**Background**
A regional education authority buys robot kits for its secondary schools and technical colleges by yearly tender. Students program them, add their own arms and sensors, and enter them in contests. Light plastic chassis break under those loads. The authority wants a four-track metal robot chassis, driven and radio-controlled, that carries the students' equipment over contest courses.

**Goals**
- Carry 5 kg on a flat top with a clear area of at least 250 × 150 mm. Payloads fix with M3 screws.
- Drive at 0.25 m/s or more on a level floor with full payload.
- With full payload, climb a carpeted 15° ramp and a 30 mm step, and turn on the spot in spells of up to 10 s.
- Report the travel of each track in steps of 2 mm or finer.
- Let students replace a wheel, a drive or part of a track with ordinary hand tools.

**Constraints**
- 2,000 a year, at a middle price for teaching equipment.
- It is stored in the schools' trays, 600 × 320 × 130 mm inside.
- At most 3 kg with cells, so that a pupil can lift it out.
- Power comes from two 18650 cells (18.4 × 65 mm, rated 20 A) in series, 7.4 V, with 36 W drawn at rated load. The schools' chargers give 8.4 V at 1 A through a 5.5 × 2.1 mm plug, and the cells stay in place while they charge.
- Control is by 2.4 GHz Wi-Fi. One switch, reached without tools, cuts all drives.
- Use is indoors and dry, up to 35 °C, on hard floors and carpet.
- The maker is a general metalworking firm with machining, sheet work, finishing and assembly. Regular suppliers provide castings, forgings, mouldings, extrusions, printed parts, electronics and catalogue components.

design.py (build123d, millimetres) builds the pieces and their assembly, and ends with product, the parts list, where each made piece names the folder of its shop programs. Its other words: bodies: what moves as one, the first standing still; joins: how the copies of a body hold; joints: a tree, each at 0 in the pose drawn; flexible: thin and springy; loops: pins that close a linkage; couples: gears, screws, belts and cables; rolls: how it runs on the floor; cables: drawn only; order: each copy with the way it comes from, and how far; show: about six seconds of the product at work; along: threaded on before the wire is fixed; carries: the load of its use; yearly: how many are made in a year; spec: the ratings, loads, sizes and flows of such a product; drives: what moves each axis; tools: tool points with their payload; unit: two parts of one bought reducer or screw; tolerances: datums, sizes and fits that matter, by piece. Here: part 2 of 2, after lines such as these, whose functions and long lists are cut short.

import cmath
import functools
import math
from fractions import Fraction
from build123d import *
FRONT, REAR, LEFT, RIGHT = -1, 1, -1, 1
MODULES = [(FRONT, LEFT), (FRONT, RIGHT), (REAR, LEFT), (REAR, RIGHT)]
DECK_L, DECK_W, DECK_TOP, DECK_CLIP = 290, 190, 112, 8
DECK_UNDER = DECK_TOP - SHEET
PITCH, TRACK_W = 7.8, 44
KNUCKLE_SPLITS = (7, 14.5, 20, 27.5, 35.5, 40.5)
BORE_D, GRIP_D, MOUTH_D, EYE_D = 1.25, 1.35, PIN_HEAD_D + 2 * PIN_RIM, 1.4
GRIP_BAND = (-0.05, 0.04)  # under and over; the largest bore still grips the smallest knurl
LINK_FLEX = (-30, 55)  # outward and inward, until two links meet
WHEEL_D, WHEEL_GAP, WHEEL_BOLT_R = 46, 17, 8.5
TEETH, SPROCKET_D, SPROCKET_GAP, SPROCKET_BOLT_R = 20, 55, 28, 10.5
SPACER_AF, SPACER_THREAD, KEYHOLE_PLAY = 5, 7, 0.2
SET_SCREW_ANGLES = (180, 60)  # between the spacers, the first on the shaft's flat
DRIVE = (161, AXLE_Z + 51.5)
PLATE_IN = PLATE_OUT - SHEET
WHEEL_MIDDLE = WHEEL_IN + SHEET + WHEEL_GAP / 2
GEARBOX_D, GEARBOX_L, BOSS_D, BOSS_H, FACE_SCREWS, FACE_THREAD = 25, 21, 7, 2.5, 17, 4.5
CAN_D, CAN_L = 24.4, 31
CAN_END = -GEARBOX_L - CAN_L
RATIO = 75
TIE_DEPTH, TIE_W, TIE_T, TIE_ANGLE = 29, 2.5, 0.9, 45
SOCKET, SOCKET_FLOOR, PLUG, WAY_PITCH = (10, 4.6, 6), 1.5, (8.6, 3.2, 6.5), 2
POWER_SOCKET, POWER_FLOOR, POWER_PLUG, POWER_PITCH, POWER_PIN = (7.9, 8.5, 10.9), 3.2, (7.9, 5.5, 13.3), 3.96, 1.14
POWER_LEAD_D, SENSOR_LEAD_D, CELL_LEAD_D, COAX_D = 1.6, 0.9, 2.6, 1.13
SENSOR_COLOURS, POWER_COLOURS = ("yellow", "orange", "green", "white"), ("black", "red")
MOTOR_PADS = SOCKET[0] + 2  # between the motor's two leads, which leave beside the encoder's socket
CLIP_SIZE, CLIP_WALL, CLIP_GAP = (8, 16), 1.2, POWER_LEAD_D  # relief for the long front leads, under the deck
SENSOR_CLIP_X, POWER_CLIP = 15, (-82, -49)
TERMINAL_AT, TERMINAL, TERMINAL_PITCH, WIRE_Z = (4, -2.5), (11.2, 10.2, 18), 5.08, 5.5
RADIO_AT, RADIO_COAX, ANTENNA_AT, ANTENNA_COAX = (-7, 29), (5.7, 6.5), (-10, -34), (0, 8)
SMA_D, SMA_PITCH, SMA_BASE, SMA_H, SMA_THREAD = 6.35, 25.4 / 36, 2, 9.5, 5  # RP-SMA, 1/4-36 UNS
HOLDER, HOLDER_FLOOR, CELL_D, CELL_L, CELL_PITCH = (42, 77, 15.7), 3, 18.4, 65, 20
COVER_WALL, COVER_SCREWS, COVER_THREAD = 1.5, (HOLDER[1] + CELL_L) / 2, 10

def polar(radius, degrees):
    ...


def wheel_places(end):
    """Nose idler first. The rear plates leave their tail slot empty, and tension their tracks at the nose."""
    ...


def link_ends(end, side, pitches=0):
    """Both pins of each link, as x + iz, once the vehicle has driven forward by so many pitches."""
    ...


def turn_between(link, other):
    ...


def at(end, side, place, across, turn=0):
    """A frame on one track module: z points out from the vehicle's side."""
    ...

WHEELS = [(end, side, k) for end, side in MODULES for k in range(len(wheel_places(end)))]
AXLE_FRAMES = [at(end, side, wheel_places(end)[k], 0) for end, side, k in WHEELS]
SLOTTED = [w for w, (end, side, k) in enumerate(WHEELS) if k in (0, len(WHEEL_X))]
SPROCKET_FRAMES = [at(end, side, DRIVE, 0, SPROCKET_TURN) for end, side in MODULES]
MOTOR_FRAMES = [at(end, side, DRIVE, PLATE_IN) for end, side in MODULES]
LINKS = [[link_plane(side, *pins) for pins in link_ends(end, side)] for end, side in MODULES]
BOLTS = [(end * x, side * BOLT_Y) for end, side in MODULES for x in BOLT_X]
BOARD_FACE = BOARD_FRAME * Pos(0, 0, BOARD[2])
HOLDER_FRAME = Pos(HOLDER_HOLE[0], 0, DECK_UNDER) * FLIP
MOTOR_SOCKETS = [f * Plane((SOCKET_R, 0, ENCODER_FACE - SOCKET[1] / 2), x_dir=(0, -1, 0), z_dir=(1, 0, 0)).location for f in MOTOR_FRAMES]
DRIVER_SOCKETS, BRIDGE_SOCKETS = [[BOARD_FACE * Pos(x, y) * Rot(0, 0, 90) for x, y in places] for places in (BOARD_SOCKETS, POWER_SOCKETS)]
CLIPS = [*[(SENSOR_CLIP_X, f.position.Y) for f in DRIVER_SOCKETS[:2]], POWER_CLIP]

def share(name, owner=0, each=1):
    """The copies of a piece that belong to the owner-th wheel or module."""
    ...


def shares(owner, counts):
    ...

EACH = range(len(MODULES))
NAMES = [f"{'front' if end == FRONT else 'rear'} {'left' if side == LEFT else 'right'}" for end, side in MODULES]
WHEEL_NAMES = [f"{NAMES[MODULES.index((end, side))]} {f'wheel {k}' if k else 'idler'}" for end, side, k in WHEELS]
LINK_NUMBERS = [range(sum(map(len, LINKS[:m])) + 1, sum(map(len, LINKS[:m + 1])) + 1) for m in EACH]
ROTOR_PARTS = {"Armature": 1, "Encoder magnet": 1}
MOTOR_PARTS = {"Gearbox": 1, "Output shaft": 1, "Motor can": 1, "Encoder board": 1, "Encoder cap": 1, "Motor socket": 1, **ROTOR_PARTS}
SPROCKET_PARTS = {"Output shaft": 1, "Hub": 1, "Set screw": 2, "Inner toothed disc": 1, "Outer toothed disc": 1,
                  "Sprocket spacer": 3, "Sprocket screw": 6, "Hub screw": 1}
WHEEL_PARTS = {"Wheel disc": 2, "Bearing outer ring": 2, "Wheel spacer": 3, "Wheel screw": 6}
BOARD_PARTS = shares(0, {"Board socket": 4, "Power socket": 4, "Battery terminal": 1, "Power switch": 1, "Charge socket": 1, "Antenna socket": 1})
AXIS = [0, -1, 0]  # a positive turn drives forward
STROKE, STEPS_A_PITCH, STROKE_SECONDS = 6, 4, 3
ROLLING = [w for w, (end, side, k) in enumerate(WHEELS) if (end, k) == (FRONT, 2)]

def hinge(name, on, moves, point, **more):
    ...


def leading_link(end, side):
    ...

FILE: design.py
def track_joints(m):
    """Each link hinges on the one before it."""
    (end, side), numbers = MODULES[m], LINK_NUMBERS[m]
    ends, first = link_ends(end, side), leading_link(end, side)
    wheel_axis = at(end, side, wheel_places(end)[-1], WHEEL_MIDDLE).position
    joints = [hinge(f"{NAMES[m]} track", "frame", f"link {numbers[first]}", wheel_axis, range=[0, 120], limp=True)]
    for k in range(first + 1 - len(numbers), first):
        flex = sorted(round(-side * limit - turn_between(ends[k - 1], ends[k]), 1) for limit in LINK_FLEX)
        joints.append(hinge(f"pin {numbers[k]}", f"link {numbers[k - 1]}", f"link {numbers[k]}", pin_middle(m, k), range=flex, limp=True))
    return joints


def pin_middle(m, k):
    return LINKS[m][k].from_local_coords((0, TRACK_W / 2, 0))


def closing_pin(m):
    k, numbers = leading_link(*MODULES[m]), LINK_NUMBERS[m]
    return {"between": [f"link {numbers[k - 1]}", f"link {numbers[k]}"], "at": list(pin_middle(m, k)), "axis": AXIS}


def driven(pitches):
    """Every joint, after the four sprockets have fed their tracks by so many pitches."""
    way = float(pitches) * PITCH
    move = {"roll": way, **{f"{name} drive": float(pitches) * 360 / TEETH for name in NAMES}}
    move |= {name: math.degrees(way / (WHEEL_D / 2)) for w, name in enumerate(WHEEL_NAMES) if w not in ROLLING}
    for m, (end, side) in enumerate(MODULES):
        turns = [turn_between(*pair) for pair in zip(link_ends(end, side), link_ends(end, side, pitches))]
        for k, n in enumerate(LINK_NUMBERS[m]):
            move |= {f"{NAMES[m]} track": turns[k]} if k == leading_link(end, side) else {f"pin {n}": turns[k] - turns[k - 1]}
    return {joint: round(value, 3) for joint, value in move.items()}


def show():
    """Forward, then back."""
    steps = STROKE * STEPS_A_PITCH
    return [{"move": driven(Fraction(steps - abs(k), STEPS_A_PITCH)), "seconds": STROKE_SECONDS / steps, "steady": True}
            for k in range(1 - steps, steps + 1)]


# ---------------------------------------------------------------- leads

def lead(d, colour, corners):
    """Straight runs, with each bend as wide as its two runs allow."""
    runs = [b - a for a, b in zip(corners, corners[1:])]
    room = [run.length * (0.9 if k in (0, len(runs) - 1) else 0.48) for k, run in enumerate(runs)]
    ways = [run.normalized() for run in runs]
    bends = [(corner + ways[k + after] * (2 * after - 1) * min(room[k:k + 2]), ways[k + after])
             for k, corner in enumerate(corners[1:-1]) for after in (0, 1)]
    return {"d": d, "finish": f"{colour} plastic",
            "through": [["frame", list(p), list(way)] for p, way in [(corners[0], ways[0]), *bends, (corners[-1], ways[-1])]]}


def out_of(socket, across, top, straight):
    """The first run of a lead from its plug or pad."""
    return [(socket * Pos(across, 0, top + z)).position for z in (0, straight)]


def through_clip(clip, aside):
    return [Vector(clip[0] + along, clip[1] + aside, DECK_UNDER - CLIP_WALL - CLIP_GAP / 2) for along in (-16, -5, 5, 16)]


def sensor_lead(m, way):
    """From the encoder's plug, tied to the motor's can, and under the deck to the board."""
    end, side = MODULES[m]
    aside, top = way - 1.5, SOCKET_FLOOR + PLUG[2]
    start, stop = out_of(MOTOR_SOCKETS[m], aside * WAY_PITCH, top, 6), out_of(DRIVER_SOCKETS[m], aside * WAY_PITCH, top, 9)[::-1]

    def near(angle, radius, depth):
        """Round the motor: 0 degrees is toward the nose, 90 is down."""
        x, z = polar(radius, angle)
        return Vector(end * (DRIVE[0] + x), side * (PLATE_IN - depth), DRIVE[1] - z)

    angle, row = TIE_ANGLE + 2.3 * (DRIVE[1] - start[0].Z), stop[0].Y
    inboard = end == side  # on one diagonal the sockets face the deck
    route = [near(140, 24 + aside, 50), near(85, 21 + aside, 46)] if inboard else [Vector(start[1].X, side * (PLATE_IN - 46), start[1].Z)]
    route += [near(angle, CAN_D / 2 + 0.8, TIE_DEPTH + along) for along in (9, 2, -2, -9)]
    route += [near(80, 22 + aside, 13), near(140, 25 + aside, 13)]
    if end == FRONT:
        route += [Vector(-110, side * 70 - aside, 100), Vector(-40, side * 60 - aside, 100), *through_clip(CLIPS[m], row - CLIPS[m][1])]
    else:
        route += [Vector(125, side * 58 - aside, 93)]
    return lead(SENSOR_LEAD_D, SENSOR_COLOURS[way], start + route + [Vector(stop[0].X + end * 12, row, stop[0].Z)] + stop)


def power_lead(m, way):
    """From the motor's pad to its plug on the board. The front ones hang free, then pass left of the cell holder, in a clip."""
    end, side = MODULES[m]
    aside = 2 * way - 1
    start = out_of(MOTOR_SOCKETS[m] * Pos(0, (POWER_LEAD_D - SOCKET[1]) / 2), aside * MOTOR_PADS / 2, 1, 15)
    stop = out_of(BRIDGE_SOCKETS[m], aside * POWER_PITCH / 2, POWER_FLOOR + POWER_PLUG[2], 12)[::-1]
    swing = 8 if (end, side) == (REAR, RIGHT) else 20  # this motor lies close to its plug, so its leads make a loop
    route = [Vector(start[1].X, side * swing, start[1].Z)]
    if end == FRONT:
        lane = 2 * side - aside
        across = side == RIGHT and way == 1  # this red lead hangs across the front
        route += [Vector(-128, -31, 90) if across else Vector(-126, side * 5 - 12, 77 - 2 * aside), Vector(-112, POWER_CLIP[1] + 6 + lane, 98),
                  *through_clip(POWER_CLIP, lane), Vector(-38, POWER_CLIP[1] + 4 + lane, 95)]
        route += [Vector(stop[0].X - 30, stop[0].Y - 6, 88), Vector(stop[0].X - 14, stop[0].Y, stop[0].Z)]
    elif side == LEFT:
        route += [Vector(stop[0].X + 16, side * (13 + aside), stop[0].Z)]
    else:
        route += [Vector(stop[0].X - 8 + 2 * aside, swing + aside, stop[0].Z - (1 - aside))]
    return lead(POWER_LEAD_D, POWER_COLOURS[way], start + route + stop)


def cell_lead(colour, side):
    y = side * TERMINAL_PITCH / 2
    start, stop = (HOLDER_FRAME * Pos(HOLDER[0] / 2, y + TERMINAL_AT[1], 6)).position, (BOARD_FACE * Pos(TERMINAL_AT) * Pos(0, y, WIRE_Z)).position
    return lead(CELL_LEAD_D, colour, [start, start + Vector(25, 0, 0), stop - Vector(75, 0, 0), stop])


def antenna_lead():
    """A U.FL jumper from the radio module to the receptacle beside the antenna's socket, over the cells' leads."""
    start, stop = Vector(*RADIO_AT, 2.5) + Vector(RADIO_COAX), Vector(*ANTENNA_AT, 1.5) + Vector(ANTENNA_COAX)
    arch = [Vector(start.X, 24, 5), Vector(start.X - 2, 6, 11), Vector(stop.X + 4, -10, 11), Vector(stop.X, -20, 3)]
    return lead(COAX_D, "grey", [(BOARD_FACE * Pos(p)).position for p in (start, *arch, stop)])


# ---------------------------------------------------------------- order of assembly

ABOVE, BELOW = (0, 0, 1), (0, 0, -1)


def put(copies, way, travel):
    return {"put": copies, "from": list(way), "travel": travel}


def wheel_steps(w):
    """The axle is the pilot: it lines up the two bearings before the outer disc's screws go in."""
    out, name = Vector(0, WHEELS[w][1], 0), WHEEL_NAMES[w]
    discs, screws = share("Wheel disc", w, 2), share("Wheel screw", w, 6)
    bearings = [list(rings) for rings in zip(share("Bearing outer ring", w, 2), share("Bearing inner ring", w, 2))]
    build = [{"put": discs[:1]}, put(bearings[0], -out, 6), put(share("Wheel spacer", w, 3), out, 10), put(screws[:3], -out, 12),
             put(share("Axle", w), -out, 30), put([f"@{name} outer disc"], out, 10), put(screws[3:], out, 12),
             put(share("Retaining washer", w), out, 6), put(share("Retaining screw", w), out, 8)]
    washer = [put(share("Slot washer", SLOTTED.index(w)), -out, 4)] if w in SLOTTED else []
    return [{"group": f"{name} outer disc", "steps": [{"put": discs[1:]}, put(bearings[1], out, 6)]}, {"group": name, "steps": build},
            put([f"@{name}"], out, 45), *washer, put(share("Axle screw", w), -out, 12)]


def drive_steps(m):
    out, name, screws = Vector(0, MODULES[m][1], 0), f"{NAMES[m]} sprocket", share("Sprocket screw", m, 6)
    build = [{"put": share("Hub", m)}, put(share("Inner toothed disc", m), -out, 8), put(share("Sprocket spacer", m, 3), out, 10),
             put(screws[:3], -out, 12), put(share("Outer toothed disc", m), out, 20), put(share("Hub screw", m), out, 20), put(screws[3:], out, 12)]
    set_screws = [put([screw], Plane(SPROCKET_FRAMES[m] * Rot(0, 0, a)).x_dir, 8) for screw, a in zip(share("Set screw", m, 2), SET_SCREW_ANGLES)]
    return [put(shares(m, MOTOR_PARTS), -out, 18), put(share("Motor screw", m, 2), out, 8),
            {"group": name, "steps": build}, put([f"@{name}"], out, 20), *set_screws]


def track_steps(m):
    return [*[put([f"Track link-{n}"], place.z_dir, 10) for n, place in zip(LINK_NUMBERS[m], LINKS[m])],
            put([f"Track pin-{n}" for n in LINK_NUMBERS[m]], (0, MODULES[m][1], 0), TRACK_W + 2)]


def wiring_steps():
    board = [{"put": ["Driver board-1"]}, put(BOARD_PARTS, BELOW, 10)]
    return [{"group": "driver", "steps": board}, put(["@driver"], BELOW, 20), put(share("Board screw", each=4), BELOW, 10),
            put(["Cell holder-1"], BELOW, 10), put(share("Holder screw", each=2), BELOW, 20), put(share("Cable clip", each=len(CLIPS)), BELOW, 10),
            *[put([plug], Plane(f).z_dir, 8) for plug, f in zip(share("Lead plug", each=8), MOTOR_SOCKETS + DRIVER_SOCKETS)],
            put(share("Power plug", each=4), BELOW, 12), put(["Antenna-1"], BELOW, 10), {"put": share("Cable tie", each=4), "in_place": "tied"},
            put(share("Cell", each=2), BELOW, 20), put(["Holder cover-1"], BELOW, 10), put(share("Cover screw", each=2), BELOW, 20)]


# ---------------------------------------------------------------- product

GOLD, ALLOY, BRIGHT = "#e2a91e anodised aluminium", "aluminium 5052-H32", "stainless steel"
GEAR_MOTOR = "gear motor 25GA-370, 9 V 1.2 A, gearbox 75:1, Hall encoder"
BEARING = "flanged ball bearing MF84ZZ"
CELL_HOLDER = "2 x 18650 holder in series, with cover, leads and a 20 A balancing protection board with its own thermistor"


def made(folder, material, finish):
    return {"folder": folder, "material": material, "finish": finish}


def bought(name, material, finish, grams):
    return {"bought": name, "material": material, "finish": finish, "grams": grams}


def fastener(name):
    return {"bought": name, "finish": BRIGHT}


def thread(d, pitch, start, end, male=False):
    return {"male": male, "d": d, "pitch": pitch, "from": list(start), "to": list(end)}


def standoff(length, grams):
    return {**bought(f"hexagon brass standoff M3 x {length}, female at both ends, {SPACER_AF} AF", "brass", "brass", grams),
            "threads": [thread(3, 0.5, (0, 0, 0), (0, 0, SPACER_THREAD)), thread(3, 0.5, (0, 0, length), (0, 0, length - SPACER_THREAD))]}


product = {
    "name": "Four-track aluminium robot chassis",
    "yearly": 2000,
    "pieces": {
        "Deck": made("deck", ALLOY, GOLD),
        "Side plate A": made("side_plate_a", ALLOY, GOLD),
        "Side plate B": made("side_plate_b", ALLOY, GOLD),
        "Wheel disc": made("wheel_disc", ALLOY, GOLD),
        "Inner toothed disc": made("inner_toothed_disc", ALLOY, GOLD),
        "Outer toothed disc": made("outer_toothed_disc", ALLOY, GOLD),
        "Hub": made("hub", "aluminium 6061-T6", "aluminium"),
        "Axle": made("axle", "stainless steel 17-4 PH H1150", BRIGHT),
        "Track link": made("track_link", "acetal (POM)", "#1e1f21 plastic"),
        "Track pin": made("track_pin", "stainless steel 304", BRIGHT),
        "Driver board": made("driver_board", "FR4", "black plastic"),
        "Wheel spacer": standoff(WHEEL_GAP, 2.2),
        "Sprocket spacer": standoff(SPROCKET_GAP, 3.7),
        "Deck screw": fastener("ISO4762 M3x10"),
        "Deck nut": fastener("ISO10511 M3"),
        "Wheel screw": fastener("ISO4762 M3x8"),
        "Sprocket screw": fastener("ISO4762 M3x8"),
        "Hub screw": fastener("ISO4762 M4x16"),
        "Set screw": fastener("ISO4026 M3x4"),
        "Axle screw": fastener("ISO4762 M4x8"),
        "Slot washer": fastener("ISO7089 M4"),
        "Retaining screw": fastener("ISO4762 M2x4"),
        "Retaining washer": fastener("ISO7089 M2"),
        "Motor screw": fastener("ISO7380 M3x5"),
        "Board post": fastener("STANDOFF M3x8"),
        "Board screw": fastener("ISO7380 M3x6"),
        "Holder nut": fastener("STANDOFF M3x4"),
        "Holder screw": fastener("ISO7380 M3x4"),
        "Cover screw": fastener("ISO7380 M3x16"),
        "Bearing outer ring": bought(BEARING, "steel", "steel", 0.45),
        "Bearing inner ring": bought(BEARING, "steel", "steel", 0.15),
        "Gearbox": {**bought(GEAR_MOTOR, "steel", "steel", 42),
                    "threads": [thread(3, 0.5, (s * FACE_SCREWS / 2, 0, 0), (s * FACE_SCREWS / 2, 0, -FACE_THREAD)) for s in (-1, 1)]},
        "Output shaft": bought(GEAR_MOTOR, "steel", "steel", 2.8),
        "Motor can": bought(GEAR_MOTOR, "steel", "zinc steel", 34),
        "Armature": bought(GEAR_MOTOR, "steel", "copper", 19),
        "Encoder magnet": bought(GEAR_MOTOR, "ferrite", "dark grey plastic", 1.5),
        "Encoder board": bought(GEAR_MOTOR, "FR4", "green plastic", 1),
        "Encoder cap": bought(GEAR_MOTOR, "ABS", "black plastic", 1.7),
        "Motor socket": bought(GEAR_MOTOR, "PA6", "white plastic", 0.3),
        "Board socket": bought("JST PH 4-way socket", "PA6", "white plastic", 0.2),
        "Lead plug": bought("JST PH 4-way keyed plug", "PA6", "white plastic", 0.2),
        "Power socket": bought("JST VH 2-way socket, 10 A", "PA6", "white plastic", 0.6),
        "Power plug": bought("JST VH 2-way keyed, latching plug, 10 A", "PA6", "white plastic", 0.7),
        "Battery terminal": bought("2-way screw terminal, 5.08 mm, 24 A", "PA6", "blue plastic", 3.8),
        "Power switch": bought("right-angle PCB rocker switch 20 A 14 V DC", "PA6", "red plastic", 5),
        "Charge socket": bought("PCB DC jack 5.5 x 2.1, 5 A", "PA6", "black plastic", 1.5),
        "Antenna socket": {**bought("RP-SMA PCB jack", "brass", "brass", 1.6),
                           "threads": [thread(SMA_D, SMA_PITCH, (0, 0, SMA_H), (0, 0, SMA_BASE + 1), male=True)]},
        "Antenna": {**bought("2.4 GHz stub antenna, RP-SMA", "ABS", "black plastic", 4),
                    "threads": [thread(SMA_D, SMA_PITCH, (0, 0, -SMA_THREAD), (0, 0, 0))]},
        "Cable tie": {**bought("cable tie 2.5 x 100", "PA6", "white plastic", 0.25), "flexible": True},
        "Cable clip": bought("self-adhesive flat cable clip", "PA6", "white plastic", 0.4),
        "Cell holder": {**bought(CELL_HOLDER, "PP", "black plastic", 20),
                        "threads": [thread(3, 0.5, (0, y, HOLDER[2]), (0, y, HOLDER[2] - COVER_THREAD)) for y in (-COVER_SCREWS / 2, COVER_SCREWS / 2)]},
        "Holder cover": bought("cover of the cell holder, sold with it", "PP", "black plastic", 8),
        "Cell": {"bought": "CELL 18650", "finish": "green plastic"},
    },
    "bodies": {
        "frame": ["Deck-1"],
        **{f"{name} sprocket": shares(m, SPROCKET_PARTS) for m, name in enumerate(NAMES)},
        **{f"{name} rotor": shares(m, ROTOR_PARTS) for m, name in enumerate(NAMES)},
        **{name: shares(w, WHEEL_PARTS) for w, name in enumerate(WHEEL_NAMES)},
        **{f"link {n}": [f"Track link-{n}", f"Track pin-{n}"] for loop in LINK_NUMBERS for n in loop},
    },
    "joins": [
        *[[f"Bearing outer ring-{n + 1}", f"Wheel disc-{n + 1}", "press"] for n in range(2 * len(WHEELS))],
        *[[f"Track pin-{n}", f"Track link-{n}", "press"] for loop in LINK_NUMBERS for n in loop],
        # Posts and nuts are clinched: the deck's metal flows into a groove round each
        *[[copy, "Deck-1", "press"] for copy in share("Board post", each=4) + share("Holder nut", each=2)],
        *[[copy, "Driver board-1", "solder"] for copy in BOARD_PARTS],
        # The plugs hold by a friction lock or a latch, and come out by hand
        *[[plug, socket, "press"] for plug, socket in zip(share("Lead plug", each=8), share("Motor socket", each=4) + share("Board socket", each=4))],
        *[[f"Power plug-{m + 1}", f"Power socket-{m + 1}", "press"] for m in EACH],
        *[[f"Cable tie-{m + 1}", f"Motor can-{m + 1}", "tie"] for m in EACH],
        *[[clip, "Deck-1", "glue"] for clip in share("Cable clip", each=len(CLIPS))],
        *[[cell, "Cell holder-1", "snap"] for cell in share("Cell", each=2)],
    ],
    "joints": [
        *[hinge(f"{name} drive", "frame", f"{name} sprocket", f.position) for name, f in zip(NAMES, MOTOR_FRAMES)],
        *[hinge(f"{name} rotor", "frame", f"{name} rotor", (f * Pos(0, 0, CAN_END)).position) for name, f in zip(NAMES, MOTOR_FRAMES)],
        *[hinge(name, "frame", name, (f * Pos(0, 0, WHEEL_MIDDLE)).position) for name, f in zip(WHEEL_NAMES, AXLE_FRAMES)],
        *[joint for m in EACH for joint in track_joints(m)],
    ],
    "loops": [closing_pin(m) for m in EACH],
    "couples": [{"follows": f"{name} rotor", "drive": f"{name} drive", "ratio": RATIO, "unit": True,
                 "between": [f"Armature-{m + 1}", f"Output shaft-{m + 1}"]} for m, name in enumerate(NAMES)],
    # The motor's ratings at 9 V. On the two cells the rated torque stands, with about 0.7 N m stalled and 740 deg/s free
    "drives": [{"joint": f"{name} drive", "by": [f"Motor can-{m + 1}", f"Armature-{m + 1}"], "rated": 0.29, "peak": 0.93, "speed": 900, "brake": False}
               for m, name in enumerate(NAMES)],
    "rolls": {"along": [-1, 0, 0], "wheels": [[WHEEL_NAMES[w], f"Wheel disc-{2 * w + 2}"] for w in ROLLING]},
    "tools": [{"on": "Deck-1", "at": [0, 0, DECK_TOP], "payload_kg": 5}],
    "carries": [{"on": ["Deck-1"], "newtons": 50}],
    # Rails: VM, 7.4 V (8.4 full) from two 20 A 18650 cells in series, 4.8 A at rated load and 17 A at most, through the holder's 20 A
    #   protection board, 1.5 mm2 leads, 24 A terminal J1, 20 A blade fuse F1 and the 20 A rocker SW1. SW1 is the stop switch: it stands out
    #   at the deck's rear edge and cuts all four drives. 3V3, 0.16 A in the mean from regulator U5, for the radio and encoders.
    #   An 8.4 V 1 A charger plugs into J11, beside the switch, and reaches the cells through fuse F6 and diode D2.
    # Motors: front left, front right, rear left and rear right hang on the MOSFET bridges behind the gate drivers U1 to U4, by the red and
    #   black 0.5 mm2 leads of the 10 A plugs J7 to J10. A resistor and a diode at each gate make the dead time. Shunts and the amplifiers
    #   U7 to U10 report each motor's current to the controller. It ramps a reversal so that it stays under the 4.2 A of a start, stops a
    #   motor that stalls for 1 s or averages over 1.2 A for 20 s, and stops all when the radio link drops.
    #   The resettable fuses F2 to F5 back this up: they hold 1.6 A, or 1.25 A on a board at 50 C, and trip by 2.8 A; a stall draws 3 A.
    # Encoders: white 3V3, yellow ground, orange and green signals, by plugs J2 to J5, to inputs of the ESP32 module U6.
    # Radio: a coaxial jumper leads from U6 to the antenna, which hangs in the open below the board.
    # There are no brakes: a bridge shorts its motor, which slows the vehicle but does not lock it.
    "cables": [*[sensor_lead(m, way) for m in EACH for way in range(len(SENSOR_COLOURS))],
               *[power_lead(m, way) for m in EACH for way in range(len(POWER_COLOURS))], cell_lead("red", 1), cell_lead("black", -1), antenna_lead()],
    # The screws of wheels, sprockets, axles and motors go in with medium threadlocker, the axles' at 1.6 N m against a spanner on the foot.
    "order": [
        {"put": ["Deck-1"]},
        put(share("Board post", each=4), ABOVE, 10),
        put(share("Holder nut", each=2), ABOVE, 10),
        put(share("Side plate A", each=2) + share("Side plate B", each=2), BELOW, 10),
        put(share("Deck screw", each=len(BOLTS)), ABOVE, 14),
        put(share("Deck nut", each=len(BOLTS)), BELOW, 10),
        *[step for m in EACH for step in drive_steps(m)],
        *[step for w in range(len(WHEELS)) for step in wheel_steps(w)],
        *[step for m in EACH for step in track_steps(m)],
        *wiring_steps(),
    ],
    "show": show(),
    "tolerances": {"Track link": {"features": [{"at": [-GRIP_D / 2, (KNUCKLE_SPLITS[-1] + TRACK_W) / 2, 0], "size": list(GRIP_BAND)}]}},
    "spec": {"size": [550, 280, 110], "grams": 2400, "volts": 7.4, "watts": 36},
}
